We sell tools to phone repair shops and small engravers. They want a desktop fiber laser marking machine that takes its own smoke away and needs no skill to focus.

1. Volume: 1,000 a year.
2. It marks steel and anodised aluminium, and burns the glue under a phone's back glass.
3. Flat work of 150 × 150 mm is marked in one placing, supported underneath and located on two edges.
4. Marking speed: at least 8,000 mm/s.
5. Work is up to 80 mm high and 4 kg. Refocusing over that whole range takes at most 15 s after a button press. The focus must not sink if the power fails.
6. Smoke is caught at the work and filtered inside the machine. The user changes filters without reaching mains parts.
7. Bench space: 420 mm deep, 260 mm wide, 620 mm high at its tallest. One person carries it: 10 kg at most. It stays upright on a 10° slope.
8. Mains 110 to 220 V through an IEC 60320 C14 inlet. Drawings arrive by radio, USB or wired network, and the outline can be previewed on the work.
9. An open beam is accepted, as users have a closed room and goggles. Provide the key control and remote interlock connector that IEC 60825-1 asks of Class 4. Powered motion leaves fingers the 25 mm gap of ISO 13854.
10. Push buttons and key switch fit the round 16 mm panel hole of IEC 60947-5-1, which our spares use.
11. Factory cost: US$1,200 at most. New tooling: US$15,000 in all.
12. The maker is a sheet-metal and machining shop. Its deburring tumbler takes nothing longer than 300 mm, and it has no paint line for cosmetic plastics.

---

## What the work and the bench demand

The field, the speed and the 80 mm work height set the optics and the lift. The worst case for the structure is the head fully raised: about 45 N hanging in front of its support, with an estimated overhang moment of 2.7 N·m. The tooling limit rules out large moulds.

| Choice | Taken | Rejected | Why it loses |
|---|---|---|---|
| Moving the spot | two mirrors | belt gantry | turning round from 8 m/s within 10 mm needs 8² / (2 × 0.01) = 3,200 m/s² |
| Lens | focal length 254 mm | 210 mm | ±10° mirrors give 4 × 210 × 0.1745 = 147 mm, under 150 |
| Focusing | head rises | table rises | the smoke duct under the table would need a sliding seal |
| Lift drive | trapezoidal screw | ball screw or belt | both run back without a brake |
| Head cover | rolled sheet | moulded shell | one mould for a 366 mm shell could use up the tooling money |

## Steering and focusing the beam

A 1064 nm, 6 W source suits metal and passes through glass to the glue. Its beam goes through an expander and a combiner, which adds a red pointer for the preview, then to the X and Y mirrors and the lens. The field is 4 × 254 × 0.1745 = 177 mm; I rate it at 175. The lens stands 288.5 mm above the plate.

At 10,000 mm/s a mirror turns at 10,000 / 254 / 2 = 19.7 rad/s, or 1,130°/s. The shop turns and mills, so it makes the two mirror motors itself. Each has a magnet rotor in two 683 bearings, a fixed coil and an optical position sensor. At 0.0024 N·m per ampere, the 3 A limit gives 0.007 N·m. Rubber-sleeved pins stop the mirrors at 13°, beyond the 10° used.

## Raising the head and keeping it true

A Tr8 × 2 screw has a lead angle of atan(2 / (π × 7)) = 5.2°. An assumed thread friction of 0.13 holds up to 7.4°, so the head should stay put without power. Below about 0.09 it would sink. The motor's 0.08 N·m at 40% efficiency lifts 2π × 0.08 × 0.4 / 0.002 = 100 N, over twice the load. At 10 mm/s the 90 mm stroke takes 9 s.

Four 8 mm rods are pinned to the carriage and slide in bushes at two levels, 135 mm apart. The overhang puts 2.7 / 0.135 = 20 N on each level. With the head up, 120 mm of rod is free. Even if the rods bend separately, they tilt by 2,700 × (120 + 135 / 3) / (210,000 × 4 × 201) = 0.0026 rad. The lens, 179 mm forward, drops 0.47 mm. Play in the bushes and bending of the plate add to this. For an ideal 6 mm beam the focus is 0.001064 / (π × (3 / 254)²) = 2.4 mm deep either way, which leaves room for them; the whole sum is still to be worked out.

A folding probe on the column touches the work, and a 14-bit sensor reads its angle. On a 144 mm radius one step is 0.06 mm, but an error of 1° is 2.5 mm, so each sensor must be calibrated. The operator folds it by hand, which is cheaper than a second drive.

At the lowest position a recess in the bed keeps 27 mm over the column's top.

## Smoke and stray beam under the plate

Six slots behind the fence, 510 mm² together, stay open whatever work lies against the fence. Smoke passes a particle mat and carbon, then a 24 V blower, and leaves on the left. The moulded duct closes this path off from the power supply. The filters come out through a hatch underneath.

The beam can pass through the fence's screw holes in the plate. A stainless shield lies below them, with its windows to the side, so the plastic duct is not hit. With the head raised, a beam aimed behind the work can slant through the smoke slots onto the mat; the controller must bar that strip before release.

## Heat in the head

The source turns 60 W into 6 W of light and 54 W of heat. Two fans of 22 m³/h carry 0.0122 × 1.2 × 1,005 = 14.7 W/K, so the air warms by 3.7 K at free flow. A finned sink 64 mm wide lies between source and fans.

## Pieces and how the shop makes them

| Pieces | Material | Process | What it asks of the shape |
|---|---|---|---|
| Base shell, floor, hatch | steel DC01 | laser; shell rolled, welded to floor; powder | weld lugs on flat walls; shell's flat strip too long for the tumbler, so its outer edges are brushed |
| Head cover, end plates | aluminium 5052-H32 | laser, bend, anodise | cover too long for the tumbler, so its outer edges are brushed |
| Work plate, fence, bed, lift blocks | aluminium 6061-T6 | mill | open pockets, cutter radii |
| Column, scanner housing | aluminium 6063-T6 | extrude, saw, drill | constant section |
| Heat sink | aluminium 6063-T6 | skive, mill | straight fins |
| Guide rods | hardened shaft steel | turn, drill, grind | plain cylinder |
| Fume duct | ABS V0 | mould | draft, one pull direction |
| Coil bobbins | PBT-GF30 | mould | draft, slides for the bore |
| Mirror-motor shafts, sleeves | stainless 303 | turn | short, stepped |
| Gaskets | foam | die-cut | flat rings |

Source, expander, lens, mirrors, computer, 24 V 150 W supply, stepper, screw and nut, bearings, fans, blower, filters and switches are bought.

## Building it in modules

1. Weld the tub; fit feet, mains parts, blower, duct, shield and filters.
2. Build the lift as a cartridge, slide the column over it and screw it from both sides.
3. Bolt the column to the plate, join the wiring and close the tub.
4. Build the mirror motors and clamp them in the scanner block.
5. Screw the bed to the rods; mount scanner and source. Wide holes under the source let it shift until the beam is centred.
6. Fit scanner lid, front plate, cover, rear plate, lens, fence and side rests.

## Check against the brief

| Need | Verdict |
|---|---|
| Metals and glue | to be tested |
| 150 × 150 mm, supported and located | met: the field is 175 × 175 mm and reaches 154 mm before the fence as set, where 152 mm of plate lies, 155 mm with the fence fully back on its row of threads. For this, plate and tub reach 15 mm further forward, under the head, than the parts inside need. Without that, 137 mm would be left, and a fence set one row further back to make up for it would cover the smoke slots. With the fence off, 173 mm is usable, without edge location |
| 8,000 mm/s | designed for 10,000; to be tested |
| 80 mm work height | met with the fence as set: 90 mm. With the fence fully back, the probe's arm meets the rear edge of work over about 70 mm high before its tip touches, so the plate needs a mark for the fence as set |
| 4 kg work | to be tested; as a plain strip between front and rear posts the plate sags about 0.09 mm |
| 15 s refocus, no sinking | 9 s met by calculation; holding without power to be tested with the greased screw |
| Smoke filtered, safe filter change | path and hatch met; capture missed at the front of the field, and to be tested near the fence |
| Size | met: about 374 × 238 × 548 mm with screw heads, rocker, side rests and raised head; the stop button may add at most 46 mm to the depth, less what key and data plugs take behind |
| 10 kg | about 9 kg, added up from the pieces; nozzle, any larger blower and filters and the stop button add to it, so to be weighed with them |
| 10° slope | estimated to tip at 19°; to be tested |
| Mains, data, preview | provided; to be tested |
| Key, interlock connector | provided: the key breaks the source's 24 V, and the socket's loop holds closed a relay on the power board, whose circuit is still to be drawn and tested |
| 25 mm finger gap | met: 27 mm where the lower limit switch trips, and 25.5 mm after the 1.5 mm of overtravel behind it, should the switch fail. With column and guide block 2 mm taller, 23.5 mm would be left then |
| 16 mm panel holes | met: buttons and key switch sit in round holes. A round hole alone would leave the key's torque to the nut, so a 1 mm plate under the nut grips the two flats on the switch's barrel and bears on the bed with its lower edge |
| Cost and tooling | not costed; served by sheet covers, only two moulded designs and mirror motors made in the shop; both to be added up for 1,000 a year before release, with two extrusion dies |

The trade-offs I accept, save for the changes named:

- Smoke should be drawn well near the fence but weakly at the front of the field. A movable nozzle on the slots, clear of beam and probe, must draw it off at the mark; blower and filters have to be sized for that.
- The fans have no duct to the cover, so some warm air goes round again. The source's temperature must be measured, and a duct added if it is too high.
- The probe lands about 30 mm before the fence and 59 mm from its arm, so smaller work needs a piece of equal height beside it; whether that still takes no skill is to be asked of the buyer.
- At full height the rods fill only about 6.5 mm of the lower 8 mm bushes.
- The filter hatch is underneath, so the machine must be tipped to reach it. Two rubber rests on the left of the tub and two on the head let it lie there, at a slant of about 8.5°, without being held; to be tried.
- There is no separate emergency stop; the red mains switch cuts the laser and every drive. A latching stop button must go on the front and cut the laser and the lift. Either its contact breaks the 4.2 A that the head takes at 24 V, or the power board cuts both when a small contact opens; which of the two is to be worked out.

Next, as the model below has neither of these yet:

1. Work out and try the nozzle, with blower and filters to suit; release waits for it.
2. Settle the stop button's circuit, then draw and try it; release waits for this too.

design.py (build123d, millimetres) builds the pieces and their assembly, and ends with product, the parts list, where each made piece names the folder of its shop programs. Its other words: bodies: what moves as one, the first standing still; joins: how the copies of a body hold; joints: a tree, each at 0 in the pose drawn; holds_by: the pair that keeps a setting, or hand, or load; stops: copies that meet at the end of a range; couples: gears, screws, belts and cables; followers: pushed along until they touch; cables: drawn only; order: each copy with the way it comes from, and how far; show: about six seconds of the product at work; carries: the load of its use; yearly: how many are made in a year; spec: the ratings, loads, sizes and flows of such a product; drives: what moves each axis; tools: tool points with their payload; unit: two parts of one bought reducer or screw; harnesses: wires and cables with their ends, holds and runs, cut to length. Part 1 of 6:

FILE: design.py
import math

from build123d import *


UP, DOWN, FRONT, REAR, LEFT, RIGHT = (0, 0, 1), (0, 0, -1), (0, -1, 0), (0, 1, 0), (-1, 0, 0), (1, 0, 0)
LOW = (Align.CENTER, Align.CENTER, Align.MIN)
HIGH = (Align.CENTER, Align.CENTER, Align.MAX)
SIDES = (1, -1)
PITCH = {1.6: 0.35, 2: 0.4, 2.5: 0.45, 3: 0.5, 4: 0.7, 5: 0.8}  # ISO 261 coarse
CLEAR = {1.6: 1.8, 2: 2.4, 2.5: 2.9, 3: 3.4, 4: 4.5, 5: 5.5}  # ISO 273 medium
LEAD_IN, EDGE_BREAK = 0.3, 0.4
SHEET_BREAK = 0.2  # the outer cut edges of cover and shell are brushed

# Base
BASE_W, BASE_D, BASE_SHOULDER = 230, 268, 217.5  # the sides run straight to the shoulder, then in to the column
BASE_FRONT = -15  # leaves 152 of the plate before the fence
BASE_R, BASE_REAR_R = 17, 15
SHELL_Z, SHELL_H, SHELL_T = 5, 47, 1.5
FLOOR_Z, FLOOR_T, FLOOR_PLAY = 7, 3, 0.5  # as thick as its M3 threads need; the play takes up the rolled shell's error
WELD_LUGS, WELD_LUG_L = [(s * x, y) for x, y in ((50, BASE_FRONT), (BASE_W / 2, 60), (BASE_W / 2, 150), (76.5, 243)) for s in SIDES], 20  # where the shell's flat walls give
DECK = FLOOR_Z + FLOOR_T
PLATE_REBATE, PLATE_PLAY, PLATE_LIFT = 2.5, 0.8, 0.5  # the plate stands on the posts, clear of the shell's wall and rim
PLATE_Z, PLATE_T, PLATE_INSET, PLATE_EDGE_R = SHELL_Z + SHELL_H + PLATE_LIFT - PLATE_REBATE, 5, 0.5, 1.5
TABLE = PLATE_Z + PLATE_T
FEET = [(s * x, y) for x, y in ((99, 2), (100, 212), (34, 254)) for s in SIDES]
FOOT_D, FOOT_STUD, FOOT_INSERT, FOOT_DISC_T = 20, 8, (7, 4), 1
CLUSTER_XS, CLUSTER_YS = (-33.5, -21, 41, 53.5), (117, 127, 137, 147, 157)  # fence holes; smoke goes in through those that lie open
INTAKE_YS, INTAKE_SLOT, INTAKE_PITCH, INTAKE_N = (168.5, 174), (29, 3), 32, 3  # the main way in, behind the fence, where no work covers it
POSTS = [(35, -4.5), (66.5, -4.5), (81.5, 150), (21.5, 262), (-21.5, 262)]
CORNER_POST = (-82, -6)  # the plate's front left corner lies on it
POST_AF, POST_STUD, POST_TAP = 5.5, 4, 8
PLATE_EARTH = (81.5, 162)
EARTH_STUD, HEAD_EARTH, LUG_T, EARTH_NUT_H = (98, 200), (-48, 312), 0.8, 3.2
STUD_M, STUD_L, STUD_FLANGE, STUD_H, STUD_NECK = 4, 16, 5.5, 1, 2  # ISO 13918 PT
SERRATED, SERRATED_T = {3: (3.2, 6, 9), 4: (4.3, 8, 11)}, 0.5  # DIN 6798 A: bore, outside and teeth, and its height as tightened
EARTH_LUG_Z = DECK + STUD_H + SERRATED_T  # the inlet's lug has a nut of its own; three more lie on that
EARTH_NUT_ZS = (EARTH_LUG_Z + LUG_T, EARTH_LUG_Z + 4 * LUG_T + EARTH_NUT_H)
SWITCH_AT = (BASE_W / 2, 39.5, 25.5)
INLET_Z = 29.5  # in the middle of the right rear wall
INTERLOCK_AT, INTERLOCK_HOLE, INTERLOCK_TIE = (10, BASE_D, 21), 12.2, (24, 227)  # remote interlock, IEC 60825-1 class 4
INTERLOCK_LINK, INTERLOCK_LINK_Z = (0.8, 7), 11.5  # across the plug's contacts until a door switch is wired in
EXHAUST_Y, EXHAUST_Z, WALL_SLOT, WALL_PITCH = 161.5, 23, (20, 3), 5.5
SUPPLY_VENT_N, WALL_VENT_N, EXHAUST_N = 12, 9, 5
PSU_AT = (-26.5, 62.5)
LINE_FILTER_AT, LINE_FILTER, LINE_FILTER_PITCH, LINE_FILTER_TABS = (94, 102), (35, 44, 29), 54, (14, 20)  # tabs: apart, high
LINE_FILTER_EARS = [(0, s * LINE_FILTER_PITCH / 2) for s in SIDES]
LINE_FILTER_POLES, LINE_FILTER_ROOT = [(s * LINE_FILTER_TABS[0] / 2, 0, LINE_FILTER_TABS[1]) for s in SIDES], LINE_FILTER[1] / 2 + 1  # root: where the tabs begin
TIE_S, TIE_H = 12.5, 3.4
FLOOR_TIES, PLATE_TIE, MOTOR_TIE_Z, BED_TIE = [(69.5, 100), (70, 160), (45, 200), (-25, 191)], (-10, 197), 125, (-44, 266)
MAINS_TIE, FOOT_TIE = (82, 190), (-14, 226)
SIDE_TIE, SCANNER_TIE = (280, 26), (-14, 63)  # y and x, and the height above the bed
LID_TIES = [(0, 28), (18, 88)]

# Fume path: hole clusters, mat, carbon, under the baffle, blower, left wall
DUCT_X, DUCT_Y, DUCT_W, DUCT_WALL, DUCT_DRAFT = (SHELL_T + 0.5 - BASE_W / 2, 62.5), 147, 70, 2, 0.5
DUCT_ROOF, DUCT_H, DUCT_EAR, DUCT_EAR_T, DUCT_CORNER, DUCT_R = 32, 37, (8, 7), 2.5, 3.5, 1
DUCT_EARS = [(-90, 188), (50, 188), (57.5, 106.5)]
FILTER_X, FILTER_L, FILTER_W, FILTER_PLAY = 10, 100, 65, (0.6, 1)
STRAP_W, STRAP_T, STRAP_BIGHT, STRAP_LEG = 15, 0.2, 10, 23
DUCT_BAFFLE_X, DUCT_LEAD_IN = FILTER_X - FILTER_L / 2 - DUCT_WALL / 2 - 0.2, (0.8, 3)
CARBON_T, MAT_T, MAT_RIM, GASKET_T = 18, 10, 7, 3
GASKET, DUCT_MOUTH = (102, 70.5, 5), (95, 63.5, 1.5)  # length, width, corner
SHIELD_T, SHIELD_WINDOWS = 1, [(-24, 24, 119, 177), (-46, 46, 165, 177)]  # x from the filter's middle and y, each from and to
HATCH_L, HATCH_W, HATCH_T, HATCH_POST = 126, 74, 1.5, 12
HATCH_SCREWS = [(s * 57.5, 0) for s in SIDES]
HATCH_POSTS = [(a * 38, b * 22) for a in SIDES for b in SIDES]
CARBON_Z = FLOOR_Z - HATCH_T + HATCH_POST
BLOWER_AT, BLOWER_R, BLOWER_H, BLOWER_NOSE, BLOWER_EAR_T = (-81, DUCT_Y), 29, 25, 32, 3
BLOWER_EARS, BLOWER_LEADS_X, BLOWER_LEADS_NOTCH = [(24, 24), (-24, -24)], -46.5, (5, 4)
DUCT_OUTLET, DUCT_SHUT_OFF = (BLOWER_R + 3.5, BLOWER_H + 0.3), 3  # the notches' sides lean, as the mould's halves shut on each other there
BLOWER_WALL, BLOWER_INLET, BLOWER_STATOR = 1.5, 40, (20, 12)
WHEEL_D, WHEEL_Z, WHEEL_T, WHEEL_HUB, BLADE, BLADE_H, BLADE_N, BLADE_LEAN = 50, 2.2, 1.2, (24, 14), (6, 0.8), 19, 24, 30

# Fence
FENCE_X, FENCE_Y, FENCE_L, FENCE_W, FENCE_T = -87, 138, 158, 25, 10
FENCE_ARM_L, FENCE_ARM_W, FENCE_R = 76, 10, 1.5
FENCE_SLOT_XS, FENCE_SLOT_RUN, FENCE_SLOT_W, FENCE_SINK = CLUSTER_XS[1::2], 12.5, 6.5, 5
FENCE_SCREW_Y = CLUSTER_YS[3]
FENCE_PIN_HOLE, FENCE_PIN_D, FENCE_RELIEF, FENCE_RELIEF_D = (9, 21.5), 2.5, (FENCE_ARM_W, 1), 3

# Column; x and y of its pieces count from the lead screw
COL_Y, COL_W, COL_D, COL_WALL, COL_R, COL_TOP = 250, 76, 34, 2, 3, 336
BLOCK_PLAY = 0.3  # in the unmachined tube
BLOCK_W, BLOCK_D, BLOCK_R = COL_W - 2 * COL_WALL - BLOCK_PLAY, COL_D - 2 * COL_WALL - BLOCK_PLAY, 2
ROD_D, ROD_X, ROD_Y, ROD_L, ROD_PLAY, ROD_WAY = 8, 27, 7.5, 263.5, 0.04, 8.5
ROD_CHAMFER, ROD_TAP, ROD_SEAT = 0.5, (4, 10), 1.5
RODS = [(a * ROD_X, b * ROD_Y) for a in SIDES for b in SIDES]
TOP_SCREWS = [(0, 330.5), (-ROD_Y, 310)]  # y, z on each side wall
MID_SCREWS = [(0, 192), (-ROD_Y, 179.5)]
BRACKET_SCREWS = [(-ROD_Y, 164.5), (ROD_Y, 164.5), (0, 156.5)]
COL_FOOT_H = 44
COL_FOOT_SCREWS = [(s * 18, z) for s in SIDES for z in (63, 90)]  # x, z on the rear wall
COL_BOLTS = [(a * 30, b * 9) for a in SIDES for b in SIDES]
CABLE_X, CABLE_TUBE_D, CABLE_TUBE_WALL, CABLE_TUBE_Z = 18.5, 8, 0.5, 62  # the tube carries the harness through all the blocks
CABLE_WELL, WELL_EDGE_R = (48, 12, 5.5), 3  # the harness has its slack in the base
WIRE_SLOT, WIRE_SLOT_X, WIRE_GROOVE = (20, 6), -26, (10, -29)  # the way of the fixed wires in the plate; its width and floor in the foot's left end
BRACKET_Z, BRACKET_H, BRACKET_WEB, BRACKET_GAP = 151, 19, 6, 42
MID_Z, MID_H = 175, 23  # bearing block
TOP_Z = 306  # guide block
LIFT = (0, 90)  # from the focus on the bare plate upward
OVERTRAVEL = 1.5  # from each limit switch's trip to the block
CARRIAGE_Z = MID_Z + MID_H + OVERTRAVEL - LIFT[0]
CARRIAGE_H = TOP_Z - OVERTRAVEL - LIFT[1] - CARRIAGE_Z
SCREW_D, SCREW_LEAD, JOURNAL_D, JOURNAL_TIGHT = 8, 2, 5, 0.008  # ISO 2904 Tr8 x 2
B625, B685, B683 = (5, 16, 5, 8.5), (5, 11, 5, 6.9), (3, 7, 3, 4.3)  # bore, outside, width, inner ring's outside
THRUST_Z, STEADY_Z, STEADY_FLOAT, SCREW_Z, CIRCLIP_SLOT = 184, 308, 1.5, 176, 1.1
COUPLING_D, COUPLING_L, COUPLING_HUB, COUPLING_TENON, COUPLING_FLOAT = 12, 21, 8, (3, 2), 0.3
COUPLING_Z = THRUST_Z - COUPLING_L / 2
NUT_D, NUT_T, NUT_BARREL, NUT_L, NUT_BOSS, NUT_CIRCLE, NUT_SINK = 22, 3.5, 10.2, 15, 1.5, 16, 5.5
PILOT_SEAT, COUPLING_WAY, NUT_SEAT, NUT_WAY = 22.03, 13.5, 22.5, 10.5
TUBE_WAYS = {"carriage": 8.1, "guide": 8.5, "free": 9}  # holes for the cable tube
WIRE_WAY = 10  # in the motor bracket
NUT_HOLES = [(a * NUT_CIRCLE / math.sqrt(8), b * NUT_CIRCLE / math.sqrt(8)) for a in SIDES for b in SIDES]
LIMIT_X, LIMIT_Y, LIMIT_SET = -14, -7, 5.9
LIMIT_SWING, LIMIT_PRESSED = 10.5, (5.4, 0)  # the levers' travel, and how far each is pressed with the head at its lowest
STRIKERS, STRIKER_L, STRIKER_OUT = [(LIMIT_X - s * 4.5, -10) for s in SIDES], 8, 0.6  # set screws, turned until each switch trips at its end of the stroke
CONDUIT_AT, CONDUIT_D, CONDUIT_BORE, CONDUIT_L = (-17.5, 3), 6, 4, 120  # it takes the upper switch's wires through the carriage
CONDUIT_SEAT, CONDUIT_SINK, CONDUIT_WAY, CONDUIT_MOUTH_H = 6.1, 6, 7, 19  # the mouth is in the guide block's switch pocket
WIPER_D, WIPER_H, WIPER_LIP, WIPER_WALL = 12, 3, 7.9, 0.8
GREASE_Z, GREASE_RELIEF = 250, (12, 13)  # a plugged hole behind the lead screw; the carriage's groove for the plug, and its floor's y

# Focus probe; it folds forward on a spindle deep in the column's foot, so its arm clears the rear edge of work up to 90 high
PROBE_X, PROBE_Y, PROBE_Z = -18, -2, 94  # the pivot
PROBE_S, PROBE_OFF, PROBE_FROM, PROBE_TO = 8, 16, -5.5, 144.5
PROBE_TONGUE, PROBE_ROOT_R, PROBE_SINK = 6, 2, (6, 3)
STYLUS_AT, STYLUS_L, STYLUS_D, STYLUS_BALL = 139, 16, 3.5, 5
STYLUS_THREAD, STYLUS_RELIEF, STYLUS_COLLAR = 6, (2.3, 1.3), 3
STYLUS_OFF = PROBE_OFF + PROBE_S + STYLUS_L - STYLUS_BALL / 2
PROBE_SWING = math.degrees(math.acos((TABLE + STYLUS_BALL / 2 - PROBE_Z) / math.hypot(STYLUS_AT, STYLUS_OFF)) - math.atan2(STYLUS_OFF, STYLUS_AT))  # down to the plate
PROBE_SLOT, PROBE_SLOT_Z = (9, 30, 1.6), 84  # wide enough for the arm's heel
SPINDLE_D, SPINDLE_PLAY, SPINDLE_L, SPINDLE_FLAT, SPINDLE_NOTCH = 7, 0.05, 20, 1.5, PROBE_S + 0.1
SPINDLE_X = WIRE_GROOVE[1] + 0.5  # its left end, before the sensor
BRAKE_RING, BRAKE_GROOVE, BRAKE_AT = (5.5, 1), 1.3, (2, 4.3)  # two O-rings, squeezed by a quarter, keep the arm where it is left
PROBE_MAGNET, MAGNET_SEAT, ANGLE_SENSOR = (3, 2), 3.1, (2.5, 6, 10)
FOOT_SLOTS, FOOT_WEB_Y = [(PROBE_X - PROBE_S / 2 - 0.2, PROBE_X + PROBE_S / 2 + 0.2), (-8, 24)], 6  # for the arm and for the harness: x from, to; their floor

# The switches' pocket in the fronts of two blocks: x from, to; the floor's y; z from, to
POCKET_R = 1.6
LIMIT_POCKET = (LIMIT_X - 6.8, LIMIT_X + 6.8, LIMIT_Y, -2, MID_H + 2)

# Head; its sheet pieces count z from the bed's underside
HEAD_W, HEAD_H, HEAD_Z, HEAD_FRONT, HEAD_REAR = 112, 98.5, 359.5, -20, 350
HEAD_R, HEAD_LOW_R, COVER_T, COVER_LIP, END_T = 14, 2.5, 1.5, 1.5, 2
KNEE, LEAN, KNEE_R = 30, 20, 4  # the front stands upright to the knee, then leans back
BED_T, BED_W, LEDGE_W = 8, HEAD_W - 2 * COVER_T - 0.2, HEAD_W - 1  # the cover stands on the ledge
BED = HEAD_Z + BED_T
FINGER_GAP, BED_RECESS = 27, (COL_W + 26, COL_D + 26, 10)  # the recess keeps this gap over the column at the lowest lift; the overtravel must leave the 25 of ISO 13854
RECESS_H = COL_TOP + FINGER_GAP - HEAD_Z - LIFT[0]
ROD_TOP = HEAD_Z + RECESS_H + ROD_SEAT
ROD_PIN_Z = CARRIAGE_Z + CARRIAGE_H / 2
CABLE_BUSH, BUSH_COLLAR = (5.6, CABLE_TUBE_D - 2 * CABLE_TUBE_WALL + 0.2, 8), 2.5  # one grips the harness in each end of the tube
CABLE_TUBE_L = BED - BUSH_COLLAR - CABLE_TUBE_Z
END_SCREW_X, END_SCREW_Z, END_SCREW_DROP = 50, 4.5, 11
RIB_T, RIB_H, RIB_WEB, RIB_EAR = 3, 16, 4.5, 12
FRONT_BANK_Y, FRONT_BANK_Z, FRONT_BANK = 44.5, 19, (30, 35, 40, 45, 45, 40, 35, 30)
SIDE_BANK_YS, SIDE_BANK_Z, SIDE_BANK_L, SIDE_BANK_N = (163, 218.5, 274), 29.5, 38, 6
TOP_VENT_X, TOP_VENT_Y, TOP_VENT_L, TOP_VENT_N = 20, 143, 22, 24
VENT_PITCH, VENT_W = 8, 2
REAR_BANK_ZS, REAR_BANK_N, REAR_VENT = (16.5, 55), 4, (44, 2.5)
USB_WINDOW = (34.8, 52.4, 33, 67)  # x from, to; z from, to
LAN_WINDOW = [(36, 12), (45, 12), (46.5, 13.5), (53, 13.5), (53, 30), (46.5, 30), (45, 31.5), (36, 31.5)]
KEY_X, KEY_Z, KEY_FLATS, PANEL_HOLE = -37.5, 19.5, 14.4, 16.2
KEY_BODY, KEY_PLUG, KEY_BEZEL_H, KEY_TAB_X = (14, 22), (11, 10), 1.5, 3  # across and deep
KEY_LOCK_T, KEY_LOCK_PLAY = 1, 0.2  # play: over the bed
REST, RESTS = (12.7, 3.5), [(-BASE_W / 2, 20, 43), (-BASE_W / 2, 195, 43), (-HEAD_W / 2, 100, HEAD_Z + 76), (-HEAD_W / 2, 320, HEAD_Z + 76)]  # the machine lies on them while its filters are changed
BUTTON_X, BUTTON_UP = 24, 53  # up the slope from the knee
SLOPE = Plane((0, HEAD_FRONT + END_T, KNEE), RIGHT, (0, -math.cos(math.radians(LEAN)), math.sin(math.radians(LEAN))))  # the front plate's inner face
SLOPE_L = (HEAD_H - KNEE) / math.cos(math.radians(LEAN))
SLOPE_RIB = (HEAD_H - COVER_T - KNEE) / math.cos(math.radians(LEAN))

# Beam path: source, expander, combiner, X mirror, Y mirror, lens
BEAM_X, BEAM_H, LENS_X, LENS_Y = -2, 18, 10, 71
BEAM_Z = BED + BEAM_H
X_MOTOR_X = BEAM_X - 1.3  # the combiner shifts the beam by 0.9, and the mirror's face lies before its axis
FOCAL, MIRROR_SWING, MARK_SPEED = 254, 10, 10000  # field 4 x 254 x 10 degrees = 177
SOURCE_Y, SOURCE_L, SOURCE_W, SOURCE_H = 190, 150, 60, 40
SOURCE_FEET = [(s * 22, y) for s in SIDES for y in (12, SOURCE_L - 12)]
SOURCE_HOLE, SOURCE_SINK = 5, (9, 2.5)  # in the bed; they let the source be set to the beam tube
SOURCE_CHANNEL = (-SOURCE_W / 2, 24, 40, 70, 0, 12)  # the harness's way under the source: x, y and z, each from and to
SOURCE_SOCKETS = {"supply": (-21, 32.5, (7.9, 8.5, 7)), "control": (20, 34.5, (15.8, 4.5, 4.5))}  # x, z; JST VH 2 and PH 7
SOCKET_WALL = 1
SINK_BASE, SINK_H, FIN_T, FIN_PITCH, FIN_N = 7.5, 27.5, 1, 3.15, 21
SINK_W = (FIN_N - 1) * FIN_PITCH + FIN_T  # as wide as the power board's room allows
SINK_LEFT, SINK_Z = SOURCE_W / 2 - SINK_W, BED + SOURCE_H
FAN_YS = (239.5, 301.5)
CROSS_CUT_W, SINK_SCREW_X = 6, 15  # the screws stand in cuts across the fins, under the fans' frames
EXPANDER_D, EXPANDER_L, EXPANDER_THREAD = 24, 58, (22, 0.75, 6)  # M22 x 0.75
EXPANDER_RING, EXPANDER_BORES, EXPANDER_STEP = (27, 16, 34), (8, 18), 12  # focusing ring: across, from, to
EXPANDER_GLASS = [(EXPANDER_BORES[0], 0, 3, 0.6, -0.6), (EXPANDER_BORES[1], EXPANDER_L - 7, 2, -0.3, 1.2)]  # across, z, rim, the two faces' sags
TUBE_D, TUBE_L = 35, 42
TUBE_SPIGOT, TUBE_PLAY, TUBE_BORE, TUBE_SEAT, TUBE_CHAMFER = (20, 10), 0.04, 10, (EXPANDER_D + 1, 12), 0.5
BEAM_SEAL = (18, TUBE_SEAT[0], 3)  # the expander's nose floats in its seat and squeezes this foam by a third
COMBINER_Y, COMBINER, COMBINER_SLOT, COMBINER_SINK = 16, (15.8, 2.9, 14), (16, 3), 6  # the slot's floor lies under the beam
TUBE_FLAT, TUBE_FLAT_L = 11, 20
POINTER_D, POINTER_L, POINTER_FROM, POINTER_SEAT = 6, 18, 7, 6.1
TUBE_SET_X = -11  # the pointer's set screw
LENS_D, LENS_H, LENS_THREAD = 57, 21.5, (39, 1, 6)  # M39 x 1
LENS_NECK, LENS_THROAT, LENS_CELL, LENS_MOUTH, LENS_CELL_Z = 35, 36.5, 55, 54.4, (-18, -1.5)  # a beam of 6 passes to the field's corners
LENS_GLASS = [(LENS_NECK, 1.5, 4.5, -2.3, -4.1), (LENS_CELL, -7.5, 4.5, -4.5, -1.5), (LENS_CELL, LENS_CELL_Z[0], 5, -2.5, 0.5)]
RING_D, RING_T, RING_PLAY, RING_COLLAR, RING_ROOM = 58, 2.5, 0.06, 42, (43, 4)  # its collar reaches into the scanner block, close to the mirrors
RING_SCREWS = [(a * 20, b * 14) for a in SIDES for b in SIDES]

# Scanner; its pieces count x and y as the product does, z from the bed's top
SCAN_W, SCAN_Y, SCAN_CHAMFER, SCAN_WALL, SCAN_H, LID_T = 97, (15, 100), 12.5, 2, 75, 3
SCAN_PORTS, SCAN_PORT_R = [(s * 44, y) for s in SIDES for y in (19.5, 85.5)], 3.6
SCAN_SCREWS = [(BEAM_X + a * 27, BEAM_H + b * 11) for a in SIDES for b in SIDES]  # x, z on the rear wall
LID_GASKET_T, LID_GASKET_W, LID_REBATE = 1.5, 2.5, 1  # the lid seats on the screw ports
LID_Z = BED + SCAN_H
ENTRY_ALONG, ENTRY_H = 6.5, 63  # the harness's grommet in the left rear bevel, from the rear wall
CAP_W, CAP_D, CAP_H, CAP_CHAMFER = SCAN_W - 2 * LENS_X, 21.5, 50, 6
CAP_ROOM, CAP_WALL, SERVICE_HOLE = (54, 29, 7), 2, 28  # the Y motor is drawn out through the hole
CAP_SCREWS = [(s * 20, 37.5) for s in SIDES]  # x from the cap's middle, z
MOUNT_W, MOUNT_Y, MOUNT_H = 68, (50, SCAN_Y[1] - SCAN_WALL), 33  # scanner block
MOUNT_FEET = [(-28, 42), (28.5, 41), (-26, 80)]
CAVITY_D, CAVITY_H = 36, 26.5
CLAMP_W, CLAMP_L, CLAMP_H, CLAMP_GAP, CLAMP_PITCH = 30, 14, 11.5, 0.5, 23
SPIGOT_SET_Y, SPIGOT_WAY, SPIGOT_SEAT = 93.5, TUBE_SPIGOT[0] + 0.5, TUBE_SPIGOT[1] - SCAN_WALL + 0.3
X_SEAT_Z = 10  # the X motor's seat goes down past its mirror

# Galvanometer, along z from its housing's front face, the mirror at -z
GALVO_D, GALVO_L, GALVO_BORE, GALVO_LIP, GALVO_MOUTH, GALVO_CHAMFER = 16, 24, 12, 1, 4.6, 0.3
GALVO_BEARING_ZS = (1.6, 21)
GALVO_ROOM = GALVO_BEARING_ZS[0] + B683[2]
PRELOAD, PRELOAD_ROOM = (5, 6.6), (6.8, 0.5)  # the wave washer's diameters; the drilled end of the front seat
GLUE_PLAY, ROTOR_PLAY = 0.04, 0.02  # the rotor's glue sets with both journals in one V-block
SHAFT_D, SHAFT_JOURNAL, SHAFT_COLLAR, SHAFT_OUT, SHAFT_END, SHAFT_CHAMFER = 3, 3.005, 4, 5.3, 26, 0.2
MAGNET_D, MAGNET_Z, MAGNET_L, MAGNET_KEY, SHAFT_HEAD, SLEEVE_D = 5, 6.8, 12, 0.8, 1.5, 5.7
SLEEVE_Z = (MAGNET_Z - SHAFT_HEAD, MAGNET_Z + MAGNET_L + SHAFT_HEAD)
COIL_Z, COIL_L, COIL_D, RIB_PLAY = 5.3, 15, GALVO_BORE - 0.3, 0.3
BOBBIN_BORE, BOBBIN_D, BOBBIN_R, BOBBIN_RIB, BOBBIN_DRAFT, BOBBIN_PIN, BOBBIN_PIN_HOLE = 6, 7.8, 0.25, (6, 4), 0.5, (1.5, 4), 1.55
GALVO_MID = COIL_Z + COIL_L / 2
LEAD_Z, LEAD_NOTCH = 19.5, 2.5  # the coil's leads leave along +x
BELL_D, BELL_END, BELL_ROOM, BELL_WEB, BELL_WAY, BELL_SCREW_R = 22, 29, 13, 1.2, 5.5, 8.75
VANE_D, VANE_HUB, VANE_T, VANE_TAP, SENSOR_T = 12, 4, 0.5, 3.2, 1
BELL_PIN, BELL_PIN_Z = (3, 6), 22  # it lies in the mouth of the leads' notch, and so turns the sensor true to the coil
SETTING_HOLE, SETTING_AT = (1, 2), (3.4, -3.4)  # a wire through vane and bell sets the vane at zero while its screw is tightened
LAMP_R, EYE_R, BAFFLE = 2.7, 4.8, (7, 8, 1)  #; bore, outside and height of the ring between them
STOP_T, STOP_SLOT, STOP_SCREW_R, STOP_PIN, STOP_PIN_Z, STOP_PIN_HOLE = 2, (11.5, 4.2, 0.5), 5.5, (1, 10), -1.3, 1.05
STOP_BUMPER = (STOP_PIN_HOLE, 2, 2)  # on each end of the pin; they meet the slot's sides at 13 degrees
HOLDER_D, HOLDER_Z, HOLDER_SLIT, MIRROR_Z, MIRROR_T = 5, (-8.5, -0.8), 1.25, -6.5, 1.2
X_MIRROR, Y_MIRROR, X_REACH, Y_REACH = (12, 12), (12.5, 20), 13.5, 16.5  # width and length; housing to beam

# Boards and their plates
SIDE_T, SIDE_H, SIDE_Y, LEFT_SIDE_END = 2, 64.5, (161, 335), 243
SIDE_HOLE_YS = (217, 250, 331)
RIGHT_SCREWS = [*[(y, 4.5) for y in SIDE_HOLE_YS], (SIDE_HOLE_YS[-1], 17)]  # y, z into the source; the row stands clear of the bed
LEFT_SCREWS, SIDE_SPACER = [(198, 7), (226, 7), (212, 33)], (3.2, 6, SINK_W - SOURCE_W)
SIDE_TAPS, SIDE_TAP_L = [(s, y, z) for s, screws in zip(SIDES, (RIGHT_SCREWS, LEFT_SCREWS)) for y, z in screws], 6
SIDE_WINDOW = (231.5, 28.5, 22, 20)  # y, z, length, height
SIDE_HOLES = [(y, 49) for y in SIDE_HOLE_YS]
BOARD_T, STANDOFF_L, STANDOFF_D = 1.6, 5, 4.2
BOARD_X, BOARD_H = SOURCE_W / 2 + STANDOFF_L, 33
COMPUTER_Y, COMPUTER_H, COMPUTER, COMPUTER_HOLES = 305, 31.5, (85, 56), [(x, s * 24.5) for x in (-39, 19) for s in SIDES]
COMPUTER_SOCKET = (-32, 10, (13.8, 4.5, 4.5))  # x, y; JST PH 6
COMPUTER_LAN_Y, COMPUTER_USB_YS, COMPUTER_USB_ZS, COMPUTER_OVERHANG = 10.25, (29, 47), (1.3, 9.3), 2  # the ports, from the board's lower edge
COMPUTER_PARTS = {"processor": (-17, -3, -4, 10, 0, 3.6), "pin header": (-35.5, 15.5, 22, 27, 0, 10), "display port": (-18, -3, -28, -17, 0, 7.5)}  # x, y and z, each from and to
CONTROL_Y, CONTROL_BOARD = 213, (90, 56)
POWER_Y, POWER_BOARD = 202, (78, 56)
SERVO_Y, SERVO_H, SERVO_BOARD = 52, 42, (56, 56)
GAP_PAD, GAP_PAD_Y = (32, 12, 3.5), -21  # squeezed to 3 between a servo board and the wall, behind its power amplifiers
SERVO_X = SCAN_W / 2 - STANDOFF_L
BOARD_EDGE = 4  # hole centres from the edges

# The nets of each plug, from pin 1 on
MOTOR_PINS = ["A1", "A2", "B2", "B1"]
COLUMN_PINS = ["LOOP_OUT", "LIMIT_LOW", "LIMIT_HIGH", "GND", "PROBE_5V", "PROBE", "GND", "LOOP_BACK"]
LINK_PINS = ["+5V", "+5V", "GND", "GND", "KEY", "GND", "STEP", "DIR", "LIFT_OFF", "PROBE", "LIMIT_LOW", "LIMIT_HIGH", "ARM", "LOOP", "STALL", "LIFT_UART"]
COMPUTER_PINS = ["+5V", "+5V", "GND", "GND", "HOST_TX", "HOST_RX"]
SOURCE_PINS = ["GND", "EMIT", "GATE", "PULSE", "POWER", "ALARM", "GND"]
PANEL_PINS = ["FOCUS", "GND", "FOCUS_LAMP", "LAMP_5V", "START", "GND", "START_LAMP", "LAMP_5V"]
COMMAND_PINS = ["X_P", "X_N", "X_FAULT", "Y_P", "Y_N", "Y_FAULT"]
SERVO_PINS = ["+15V", "GND", "CMD_P", "CMD_N", "FAULT"]
SENSOR_PINS = ["+15V", "LED", "MID", "PD_A", "PD_B"]

# Bought units, to their data sheets
FAN_S = 60  # side of the square frame
FAN_T = 10  # depth of the frame
FAN_P = 50  # pitch of the four screw holes
FAN_HOLE = 3.5  # screw hole
FAN_FL = 5  # thickness of each of the two flanges
FAN_BORE = 57  # air duct's inner diameter
FAN_HUB = 24  # rotor hub's diameter
FAN_BLADES = 7  # blades
FAN_ARMS = 3  # struts that hold the motor
FAN_ARM = 1.8  # depth of the struts
FAN_WIRE = 1  # lead's outer diameter

BUTTON_BARREL = 16  # barrel thread, major diameter
BUTTON_HEAD = 18  # head diameter
BUTTON_HEAD_H = 2  # head height
BUTTON_BUTTON = 12  # button diameter
BUTTON_RAISE = 0.3  # how far the button stands above the head
BUTTON_TRAVEL = 2.5  # button travel
BUTTON_THREAD_L = 9  # threaded length behind the panel's front
BUTTON_DEPTH = 11  # depth behind the panel's front
BUTTON_LEADS = (0, -4)  # where its four leads leave the back
BUTTON_NUT = 18  # nut across flats
BUTTON_PANEL = 2  # panel thickness for which the nut is drawn
BUTTON_RING = [14.4]  # diameter of the light ring, on lit sizes

SWITCH_HOLE = 20  # hole in the panel
SWITCH_BEZEL = 23  # bezel's diameter
SWITCH_LIP = 2  # bezel's height above the panel
SWITCH_PANEL_MIN = 0.8  # thinnest panel
SWITCH_PANEL_MAX = 2.5  # thickest panel
SWITCH_DEPTH = 14  # body behind the panel's front, without terminals
SWITCH_BALL = 16.6  # rocker's diameter
SWITCH_TIP = 10  # rocker's tilt to either side
SWITCH_TABS = [(0, -5.5), (0, 0), (0, 5.5)]  # terminals' places
SWITCH_TAB = 4.8  # terminals' width
SWITCH_TAB_T = 0.8  # terminals' thickness
SWITCH_TAB_L = 8  # terminals' length

MAINS_W = 31  # overall width
MAINS_H = 36  # overall height
MAINS_CORE = 31  # width of the flange without its screw lugs
MAINS_T = 3  # flange thickness
MAINS_CUT_W = 27.5  # cut-out width
MAINS_CUT_H = 32  # cut-out height
MAINS_CUT_R = 2  # largest corner radius of the cut-out
MAINS_SCREWS = []  # screws from the middle, along x; none if it snaps in
MAINS_SCREW = 3.4  # screw hole, countersunk for M3
MAINS_CLIPS = [-1, 1]  # sides with a snap, -1 and 1; none if it is screwed
MAINS_PANEL = 1.5  # panel thickness (snap-in: exact, screwed: the most)
MAINS_INLET_Y = 5  # middle of the inlet above the middle of the cut-out
MAINS_FUSE_Y = [-10.2]  # middle of the fuse drawer; none without a fuse
MAINS_BEHIND = 24  # depth of the body behind the panel's outside
MAINS_TAB = 6.3  # tab width, 0.8 thick
MAINS_TAB_L = 9.5  # tab length, with its shoulder

LOOP_RING = 2  # pins on the circle
LOOP_MID = 0  # pins in the middle, 0 or 1
LOOP_PC = 5.4  # pins' circle
LOOP_PIND = 1  # pin diameter
LOOP_THREAD = 12  # thread, pitch 1 mm
LOOP_FRONT = 9.5  # from the panel's back to the front end
LOOP_FLANGE = 15  # flange diameter
LOOP_FT = 2  # flange thickness
LOOP_REAR = 12  # diameter behind the flange
LOOP_BACK = 6.5  # from the panel's back to the insert's end
LOOP_CUP = 3.5  # length of the solder cups
LOOP_L = 19.5  # length overall
LOOP_INSIDE = 9.6  # bore for the plug
LOOP_NUT = 14  # nut across flats
LOOP_NUTT = 2  # nut thickness

BRIDGE_RING = 2  # contacts on the circle
BRIDGE_MID = 0  # contacts in the middle, 0 or 1
BRIDGE_PC = 5.4  # contacts' circle
BRIDGE_PIND = 1  # pin diameter of the socket
BRIDGE_THREAD = 12  # ring thread, pitch 1 mm
BRIDGE_RINGD = 15  # ring diameter
BRIDGE_RINGZ = 3.5  # from the front end to the ring
BRIDGE_STOP = 8.5  # from the front end to the socket's end, plugged in
BRIDGE_SLEEVE = 9.3  # diameter that enters the socket
BRIDGE_BODY = 13  # body diameter
BRIDGE_L = 34  # length without cable
BRIDGE_CABLE = 5  # thickest cable

PSU_L = 159  # length
PSU_W = 97  # width
PSU_H = 30  # height
PSU_HOLES = [[-58.5, -38.5], [-58.5, 38.5], [58.5, -38.5], [58.5, 38.5]]  # threaded holes in the base, x and y
PSU_THREAD = 3  # their thread
PSU_SCREW_IN = 2  # how deep a screw may enter the base
PSU_ENDS = 7  # screw terminals
PSU_PITCH = 9.5  # terminals, centre to centre
PSU_STEP = 17  # length of the terminals' end
PSU_VENTS = [16, 10]  # ventilation holes along and across
PSU_VENT_X = -8.5  # middle of the ventilation holes
PSU_FAN = []  # fan diameter; none if it cools by itself

STEPPER_S = 28  # side of the square flange
STEPPER_L = 51  # body length behind the flange's face
STEPPER_P = 23  # pitch of the four screw holes
STEPPER_HOLE = 2.5  # screw hole: thread's diameter (NEMA 8 to 17, tapped) or through hole (23, 34)
STEPPER_DEEP = 2.5  # depth of the screw hole
STEPPER_PILOT = 22  # centring boss's diameter
STEPPER_PH = 2  # centring boss's height
STEPPER_D = 5  # shaft diameter
STEPPER_SL = 20  # shaft's length from the flange's face
STEPPER_FLAT = 4.5  # from the flat, or the keyway's floor, to the shaft's far side; equal to D if round
STEPPER_CUT = 5  # width of the flat or keyway
STEPPER_CL = 15  # length of the flat or keyway from the shaft's end
STEPPER_FRONT = 6  # front end cap's thickness
STEPPER_REAR = 8  # rear end cap's thickness
STEPPER_CH = 2.5  # chamfer of the four corners
STEPPER_HEAD = 0  # room cut in the corners for screw heads, radius; 0 if the holes are tapped
STEPPER_WIRE = 1  # lead's outer diameter

LIMIT_HX = -5.4  # lever's hinge along x
LIMIT_HY = 5.3  # lever's hinge above the mounting holes
LIMIT_REACH = 10.8  # lever's length from its hinge
LIMIT_LIFT = 12.5  # lever's slope at rest
LIMIT_WIDE = 3.2  # lever width
LIMIT_ROLLER = 0  # roller diameter, 0 for a plain lever
LIMIT_RISE = 0  # roller's axis above the lever
LIMIT_L = 12.8  # case length
LIMIT_H = 6.5  # case height
LIMIT_T = 5.8  # case thickness
LIMIT_BELOW = 1.5  # mounting holes above the case's foot
LIMIT_PITCH = 6.5  # between the mounting holes
LIMIT_HOLE = 2  # mounting hole
LIMIT_PX = -1.5  # plunger from the middle, along x
LIMIT_PD = 1.6  # plunger diameter
LIMIT_TX = [-5.08, 0, 5.08]  # terminals along x
LIMIT_TERM_W = 1.2  # terminal width
LIMIT_TERM_L = 3.5  # terminal length
LIMIT_TERM_T = 0.5  # terminal thickness
LIMIT_EYE = 0  # hole in the terminal, 0 for none

CIRCLIP_T = 1  # ring thickness
CIRCLIP_LUG = 3.8  # height of the lugs, across the ring
CIRCLIP_B = 2  # ring's width opposite the gap
CIRCLIP_HOLE = 1.7  # plier holes
CIRCLIP_GROOVE = 16.8  # groove diameter
CIRCLIP_GAP = 4.2  # gap between the lugs, fitted

GUIDE_BORE = 8  # shaft diameter
GUIDE_OD = 10  # housing bore
GUIDE_L = 8  # length
GUIDE_WALL = 1.0  # wall thickness
GUIDE_CH = 0.6  # length of the 20 degree lead-in outside

GROMMET_HOLE = 6  # hole in the panel
GROMMET_T = 2  # panel thickness
GROMMET_BORE = 4  # bore, for the cable
GROMMET_OD = 9  # flange diameter
GROMMET_F = 1.5  # flange thickness, each side
GROMMET_SKIN = 0.8  # skin that closes a blind one at its outer face

CROSS_D = 3  # nominal diameter: that of the drilled hole
CROSS_L = 14  # length
CROSS_WALL = 0.6  # wall thickness
CROSS_CHAMFER = 0.6  # length of the tapered ends
CROSS_SLOT = 0.36  # slot width, fitted


# Features


def place(point, way=UP, across=None):
    """A place whose z points along way."""
    return Plane(origin=point, x_dir=across or (REAR if abs(way[0]) == 1 else RIGHT), z_dir=way).location


def level(points, z, about=(0, 0)):
    return [(about[0] + x, about[1] + y, z) for x, y in points]


def block(x0, x1, y0, y1, z0, z1, mode=Mode.ADD):
    with Locations(((x0 + x1) / 2, (y0 + y1) / 2, (z0 + z1) / 2)):
        Box(abs(x1 - x0), abs(y1 - y0), abs(z1 - z0), mode=mode)


def barrel(d, z0, z1, mode=Mode.ADD):
    with Locations((0, 0, (z0 + z1) / 2)):
        Cylinder(d / 2, abs(z1 - z0), mode=mode)


def drill(points, face, d, depth):
    """Holes at points on a face that looks along face."""
    with Locations(*[place(p, face) for p in points]):
        Cylinder(d / 2, depth, align=HIGH, mode=Mode.SUBTRACT)


def bore(points, face, d, depth):
    """H7 seats with a lead-in."""
    drill(points, face, d, depth)
    with Locations(*[place(p, face) for p in points]):
        Cone(d / 2, d / 2 + LEAD_IN, LEAD_IN, align=HIGH, mode=Mode.SUBTRACT)


def tap(points, face, d, depth):
    """Blind threads; the tap drill goes two pitches further."""
    drill(points, face, d, depth)
    drill(points, face, d - PITCH[d], depth + 2 * PITCH[d])


def countersink(points, face, d, depth):
    """For ISO 10642 heads."""
    drill(points, face, CLEAR[d], depth)
    with Locations(*[place(p, face) for p in points]):
        Cone(d / 2, 1.12 * d, 0.62 * d, align=HIGH, mode=Mode.SUBTRACT)


def break_edges(rims):
    chamfer([edge for rim in rims for edge in rim.edges()], SHEET_BREAK)


def wire_socket(at, plug):
    """Stands on the place at; plug: its width, thickness and depth."""
    wide, thick, deep = plug
    with Locations(at):
        Box(wide + 2 * SOCKET_WALL, thick + 2 * SOCKET_WALL, deep + SOCKET_WALL, align=LOW)
        with Locations((0, 0, SOCKET_WALL)):
            Box(wide + 0.2, thick + 0.2, deep, align=LOW, mode=Mode.SUBTRACT)


def board_holes(size):
    return [(a * (size[0] / 2 - BOARD_EDGE), b * (size[1] / 2 - BOARD_EDGE)) for a in SIDES for b in SIDES]


# Base


def base_outline(inset=0):
    half = [(BASE_W / 2, BASE_FRONT), (BASE_W / 2, BASE_SHOULDER), (COL_W / 2, BASE_D)]
    with BuildSketch() as outline:
        Polygon(*half, *[(-x, y) for x, y in reversed(half)], align=None)
        fillet(outline.vertices().filter_by_position(Axis.Y, BASE_FRONT, BASE_SHOULDER), BASE_R)
        fillet(outline.vertices().group_by(Axis.Y)[-1], BASE_REAR_R)
        if inset:
            offset(amount=-inset)
    return outline.sketch


def rear_wall(side, z):
    """The middle of a slanted rear wall, seen from outside."""
    out = Vector(side * (BASE_D - BASE_SHOULDER), (BASE_W - COL_W) / 2, 0).normalized()
    return Plane((side * (BASE_W + COL_W) / 4, (BASE_D + BASE_SHOULDER) / 2, z), Vector(UP).cross(out), out)


def make_base_shell():
    """One strip, rolled at six corners and butt-welded behind the column."""
    with BuildPart() as shell:
        extrude(base_outline(), SHELL_H)
        extrude(base_outline(SHELL_T), SHELL_H, mode=Mode.SUBTRACT)
        drill([(*SWITCH_AT[:2], SWITCH_AT[2] - SHELL_Z)], RIGHT, SWITCH_HOLE, SHELL_T)
        drill([(*INTERLOCK_AT[:2], INTERLOCK_AT[2] - SHELL_Z)], REAR, INTERLOCK_HOLE, SHELL_T)  # GX12 socket
        with BuildSketch(rear_wall(1, INLET_Z - SHELL_Z)):  # IEC 60320 C14 inlet
            RectangleRounded(MAINS_CUT_W, MAINS_CUT_H, MAINS_CUT_R)
        with BuildSketch(rear_wall(-1, INLET_Z - SHELL_Z)):  # air for the supply
            with GridLocations(WALL_PITCH, 0, WALL_VENT_N, 1):
                SlotOverall(*WALL_SLOT, rotation=90)
        for y, count in ((EXHAUST_Y, EXHAUST_N), (PSU_AT[1], SUPPLY_VENT_N)):  # the blower's guard, and air for the supply
            with BuildSketch(Plane((-BASE_W / 2, y, EXHAUST_Z - SHELL_Z), FRONT, LEFT)):
                with GridLocations(WALL_PITCH, 0, count, 1):
                    SlotOverall(*WALL_SLOT, rotation=90)
        extrude(amount=-SHELL_T, mode=Mode.SUBTRACT)
        walls = shell.faces().filter_by(lambda f: f.normal_at().dot(f.center() - (0, BASE_D / 2, f.center().Z)) > 1)
        rims = [f.outer_wire() for f in shell.faces().filter_by(Plane.XY).sort_by(SortBy.AREA)[-2:]]
        break_edges(rims + [w for f in walls for w in f.inner_wires()])
    return shell.part


def make_base_floor():
    wall = base_outline(SHELL_T)
    with BuildPart() as floor:
        extrude(base_outline(SHELL_T + FLOOR_PLAY), FLOOR_T)
        with BuildSketch():
            with Locations(*WELD_LUGS):
                Circle(WELD_LUG_L / 2)
            add(wall, mode=Mode.INTERSECT)
        extrude(amount=FLOOR_T)
        with BuildSketch():
            with Locations((FILTER_X, DUCT_Y)):
                RectangleRounded(FILTER_L + FILTER_PLAY[0], FILTER_W + FILTER_PLAY[1], 1)
        extrude(amount=FLOOR_T, mode=Mode.SUBTRACT)
        drill(level(FEET, 0), DOWN, 4, FLOOR_T)
        drill(level(POSTS + [CORNER_POST], 0) + level(PSU_HOLES, 0, PSU_AT), DOWN, CLEAR[3], FLOOR_T)
        tapped = level(DUCT_EARS, 0) + level(BLOWER_EARS, 0, BLOWER_AT) + level(HATCH_SCREWS, 0, (FILTER_X, DUCT_Y))
        drill(tapped + level(LINE_FILTER_EARS, 0, LINE_FILTER_AT), DOWN, 3, FLOOR_T)
    return floor.part


INTAKES = [(FILTER_X + (k - (INTAKE_N - 1) / 2) * INTAKE_PITCH, y) for y in INTAKE_YS for k in range(INTAKE_N)]


def make_work_plate():
    with BuildPart() as plate:
        extrude(base_outline(SHELL_T + PLATE_PLAY), PLATE_REBATE)
        extrude(Plane.XY.offset(PLATE_REBATE) * base_outline(PLATE_INSET), PLATE_T - PLATE_REBATE)
        fillet(plate.edges().group_by(Axis.Z)[-1], PLATE_EDGE_R)
        with BuildSketch():  # under the column
            with Locations((0, COL_Y)):
                RectangleRounded(*CABLE_WELL)
        extrude(amount=PLATE_T, mode=Mode.SUBTRACT)
        fillet(plate.faces().sort_by(Axis.Z)[0].inner_wires()[0].edges(), WELL_EDGE_R)  # the harness slides over this edge
        with BuildSketch():
            with Locations((WIRE_SLOT_X, COL_Y)):
                SlotOverall(*WIRE_SLOT)
            with Locations(*INTAKES):
                SlotOverall(*INTAKE_SLOT)
        extrude(amount=PLATE_T, mode=Mode.SUBTRACT)
        drill(level([(x, y) for x in CLUSTER_XS for y in CLUSTER_YS] + POSTS + [PLATE_EARTH], 0), DOWN, 3, PLATE_T)
        drill(level(COL_BOLTS, 0, (0, COL_Y)), DOWN, CLEAR[5], PLATE_T)
    return plate.part


def fence_outline():
    with BuildSketch() as outline:
        Rectangle(FENCE_L, FENCE_W, align=Align.MIN)
        fillet(outline.vertices().sort_by_distance((0, 0, 0))[1:], FENCE_R)  # the arm butts at the fourth corner
    return outline.sketch


def make_fence_bar():
    """From its front left corner."""
    slots = [(x - FENCE_X, FENCE_W / 2) for x in FENCE_SLOT_XS]
    with BuildPart() as bar:
        extrude(fence_outline(), FENCE_T)
        chamfer(bar.edges().group_by(Axis.Z)[-1], EDGE_BREAK)
        for width, depth in ((FENCE_SLOT_W, FENCE_SINK), (CLEAR[3], FENCE_T)):
            with BuildSketch(Plane.XY.offset(FENCE_T)):
                with Locations(*slots):
                    SlotCenterToCenter(FENCE_SLOT_RUN, width, rotation=90)
            extrude(amount=-depth, mode=Mode.SUBTRACT)
        drill([(*FENCE_RELIEF, FENCE_T)], UP, FENCE_RELIEF_D, FENCE_T)  # relief for the work's corner
        drill([(*FENCE_PIN_HOLE, FENCE_T)], UP, FENCE_PIN_D, FENCE_T)
        drill([(FENCE_ARM_W / 2, FENCE_W, FENCE_T / 2)], REAR, CLEAR[3], FENCE_W)
    return bar.part


def make_fence_arm():
    with BuildPart() as arm:
        block(0, FENCE_ARM_W, -FENCE_ARM_L, 0, 0, FENCE_T)
        fillet(arm.edges().filter_by(Axis.Z).group_by(Axis.Y)[0], FENCE_R)
        chamfer(arm.edges().group_by(Axis.Z)[-1], EDGE_BREAK)
        tap([(FENCE_ARM_W / 2, 0, FENCE_T / 2)], REAR, 3, 7)
    return arm.part


def duct_plan(inset=0):
    with BuildSketch() as plan:
        with Locations((sum(DUCT_X) / 2, 0)):
            RectangleRounded(DUCT_X[1] - DUCT_X[0] - 2 * inset, DUCT_W - 2 * inset, DUCT_CORNER - inset)
    return plan.sketch

def duct_hull():
    roof = DUCT_ROOF + DUCT_WALL
    with BuildPart() as hull:
        extrude(duct_plan(), roof, taper=DUCT_DRAFT)
        with BuildSketch(Plane.XY.offset(roof)):
            with Locations((FILTER_X, 0)):
                RectangleRounded(DUCT_MOUTH[0] + 2 * DUCT_WALL, DUCT_MOUTH[1] + 2 * DUCT_WALL, DUCT_MOUTH[2] + DUCT_WALL)
        extrude(amount=DUCT_H - roof, taper=DUCT_DRAFT)
        fillet(hull.faces().filter_by(Plane.XY).sort_by(Axis.Z)[1].inner_wires()[0].edges(), DUCT_R)
    return hull.part


DUCT_NOTCHES = [  # for the blower's nose and for its leads; each on the foot of its wall, seen from outside
    (Plane((DUCT_X[0], BLOWER_R / 2, 0), FRONT, LEFT), DUCT_OUTLET),
    (Plane((BLOWER_LEADS_X, DUCT_W / 2, 0), LEFT, REAR), BLOWER_LEADS_NOTCH),
]


def duct_notch(wide, high):
    with BuildSketch() as notch:
        Trapezoid(wide, high, 90 - DUCT_SHUT_OFF, align=(Align.CENTER, Align.MIN))
        fillet(notch.vertices().group_by(Axis.Y)[-1], DUCT_R)
    return notch.sketch


def make_fume_duct():
    """A hood on the floor with a baffle between filter and blower, and a collar up to the work plate; pulled along z."""
    with BuildPart() as duct:
        add(duct_hull())
        extrude(duct_plan(DUCT_WALL), DUCT_ROOF, taper=DUCT_DRAFT, mode=Mode.SUBTRACT)
        with BuildSketch(Plane.XZ) as baffle:  # the air passes under it
            with Locations((DUCT_BAFFLE_X, DUCT_ROOF)):
                Trapezoid(DUCT_WALL, DUCT_ROOF - (CARBON_Z - DECK), 90 - DUCT_DRAFT, rotation=180, align=(Align.CENTER, Align.MIN))
            tip = baffle.edges().sort_by(Axis.Y)[0]
            chamfer(tip.vertices().sort_by(Axis.X)[-1], *DUCT_LEAD_IN, reference=tip)  # leads the filters in
        extrude(amount=DUCT_W / 2 - 1, both=True)
        fillet(duct.faces().filter_by(Plane.XY).filter_by_position(Axis.Z, DUCT_ROOF, DUCT_ROOF + 0.1).edges() + duct.edges(Select.NEW), DUCT_R)
        with BuildSketch(Plane.XY.offset(DUCT_ROOF)):
            with Locations((FILTER_X, 0)):
                RectangleRounded(*DUCT_MOUTH)
        extrude(amount=DUCT_H - DUCT_ROOF, taper=DUCT_DRAFT, mode=Mode.SUBTRACT)
        for wall, size in DUCT_NOTCHES:
            extrude(wall * duct_notch(*size), -2 * DUCT_WALL, mode=Mode.SUBTRACT)
        with BuildSketch():
            for x, y in DUCT_EARS:
                with Locations((x, y - DUCT_Y)):
                    Circle(DUCT_EAR[0] / 2)
                    Rectangle(*DUCT_EAR, align=(Align.CENTER, Align.MAX if y > DUCT_Y else Align.MIN))
                    Circle(CLEAR[3] / 2, mode=Mode.SUBTRACT)
        extrude(amount=DUCT_EAR_T)
        fillet(duct.edges(Select.NEW).filter_by_position(Axis.Z, 1, DUCT_H), DUCT_R)
    return duct.part


def make_beam_shield():
    """It stops what the laser fires through the fence holes; the smoke goes round it to the windows."""
    with BuildPart() as shield:
        with BuildSketch() as flat:
            RectangleRounded(*GASKET)
            for x0, x1, y0, y1 in SHIELD_WINDOWS:
                with Locations((x0, y0 - DUCT_Y)):
                    Rectangle(x1 - x0, y1 - y0, align=Align.MIN, mode=Mode.SUBTRACT)
            fillet(flat.faces()[0].inner_wires()[0].vertices(), 2)
        extrude(amount=SHIELD_T)
    return shield.part


def make_duct_gasket():  # squeezed by a third
    with BuildPart() as gasket:
        with BuildSketch():
            RectangleRounded(*GASKET)
            RectangleRounded(*DUCT_MOUTH, mode=Mode.SUBTRACT)
        extrude(amount=GASKET_T)
    return gasket.part


def make_filter_hatch():
    with BuildPart() as hatch:
        with BuildSketch():
            RectangleRounded(HATCH_L, HATCH_W, 5)
        extrude(amount=HATCH_T)
        drill(level(HATCH_SCREWS, 0), DOWN, CLEAR[3], HATCH_T)
        drill(level(HATCH_POSTS, 0), DOWN, STANDOFF_D, HATCH_T)
    return hatch.part


def make_carbon_filter():
    with BuildPart() as comb:
        with BuildSketch():
            RectangleRounded(FILTER_L, FILTER_W, 1)
        extrude(amount=CARBON_T)
    return comb.part


def make_particle_mat():
    """As fitted: the duct's roof presses its rim down by a third, so that no smoke passes it by."""
    with BuildPart() as mat:
        for size, high in (((FILTER_L, FILTER_W), MAT_RIM), ([side - 1 for side in DUCT_MOUTH[:2]], MAT_T)):
            with BuildSketch():
                RectangleRounded(*size, 1)
            extrude(amount=high)
    return mat.part


def make_filter_strap():
    """Stuck to both sides of carbon and mat; its bight hangs in the hatch, and draws both out."""
    with BuildPart() as strap:
        with BuildSketch(Plane.YZ):
            add(arch(FILTER_W + 2 * STRAP_T, -STRAP_LEG, STRAP_BIGHT, STRAP_BIGHT), rotation=180)
            add(arch(FILTER_W, -STRAP_LEG, STRAP_BIGHT - STRAP_T, STRAP_BIGHT - STRAP_T), rotation=180, mode=Mode.SUBTRACT)
        extrude(amount=STRAP_W / 2, both=True)
    return strap.part


def make_blower_case():
    with BuildPart() as case:
        barrel(2 * BLOWER_R, 0, BLOWER_H)
        block(-BLOWER_NOSE, 0, 0, BLOWER_R, 0, BLOWER_H)
        with BuildSketch():
            SlotCenterToCenter(math.dist(*BLOWER_EARS), 8, rotation=45)
        extrude(amount=BLOWER_EAR_T)
        barrel(2 * (BLOWER_R - BLOWER_WALL), BLOWER_WALL, BLOWER_H - BLOWER_WALL, Mode.SUBTRACT)
        block(-BLOWER_NOSE, 0, BLOWER_WALL, BLOWER_R - BLOWER_WALL, BLOWER_WALL, BLOWER_H - BLOWER_WALL, Mode.SUBTRACT)
        drill([(0, 0, BLOWER_H)], UP, BLOWER_INLET, BLOWER_WALL)
        barrel(BLOWER_STATOR[0], 0, BLOWER_STATOR[1])
        drill(level(BLOWER_EARS, 0), DOWN, CLEAR[3], BLOWER_EAR_T)
    return case.part


def make_blower_wheel():
    with BuildPart() as wheel:
        barrel(WHEEL_D, WHEEL_Z, WHEEL_Z + WHEEL_T)
        barrel(WHEEL_HUB[0], WHEEL_Z, WHEEL_HUB[1])
        with BuildSketch(Plane.XY.offset(WHEEL_Z + WHEEL_T)):
            with PolarLocations((WHEEL_D - BLADE[0]) / 2, BLADE_N):
                Rectangle(*BLADE, rotation=BLADE_LEAN)
        extrude(amount=BLADE_H)
        barrel(BLOWER_STATOR[0] + 0.2, 0, BLOWER_STATOR[1] + 0.1, Mode.SUBTRACT)
    return wheel.part
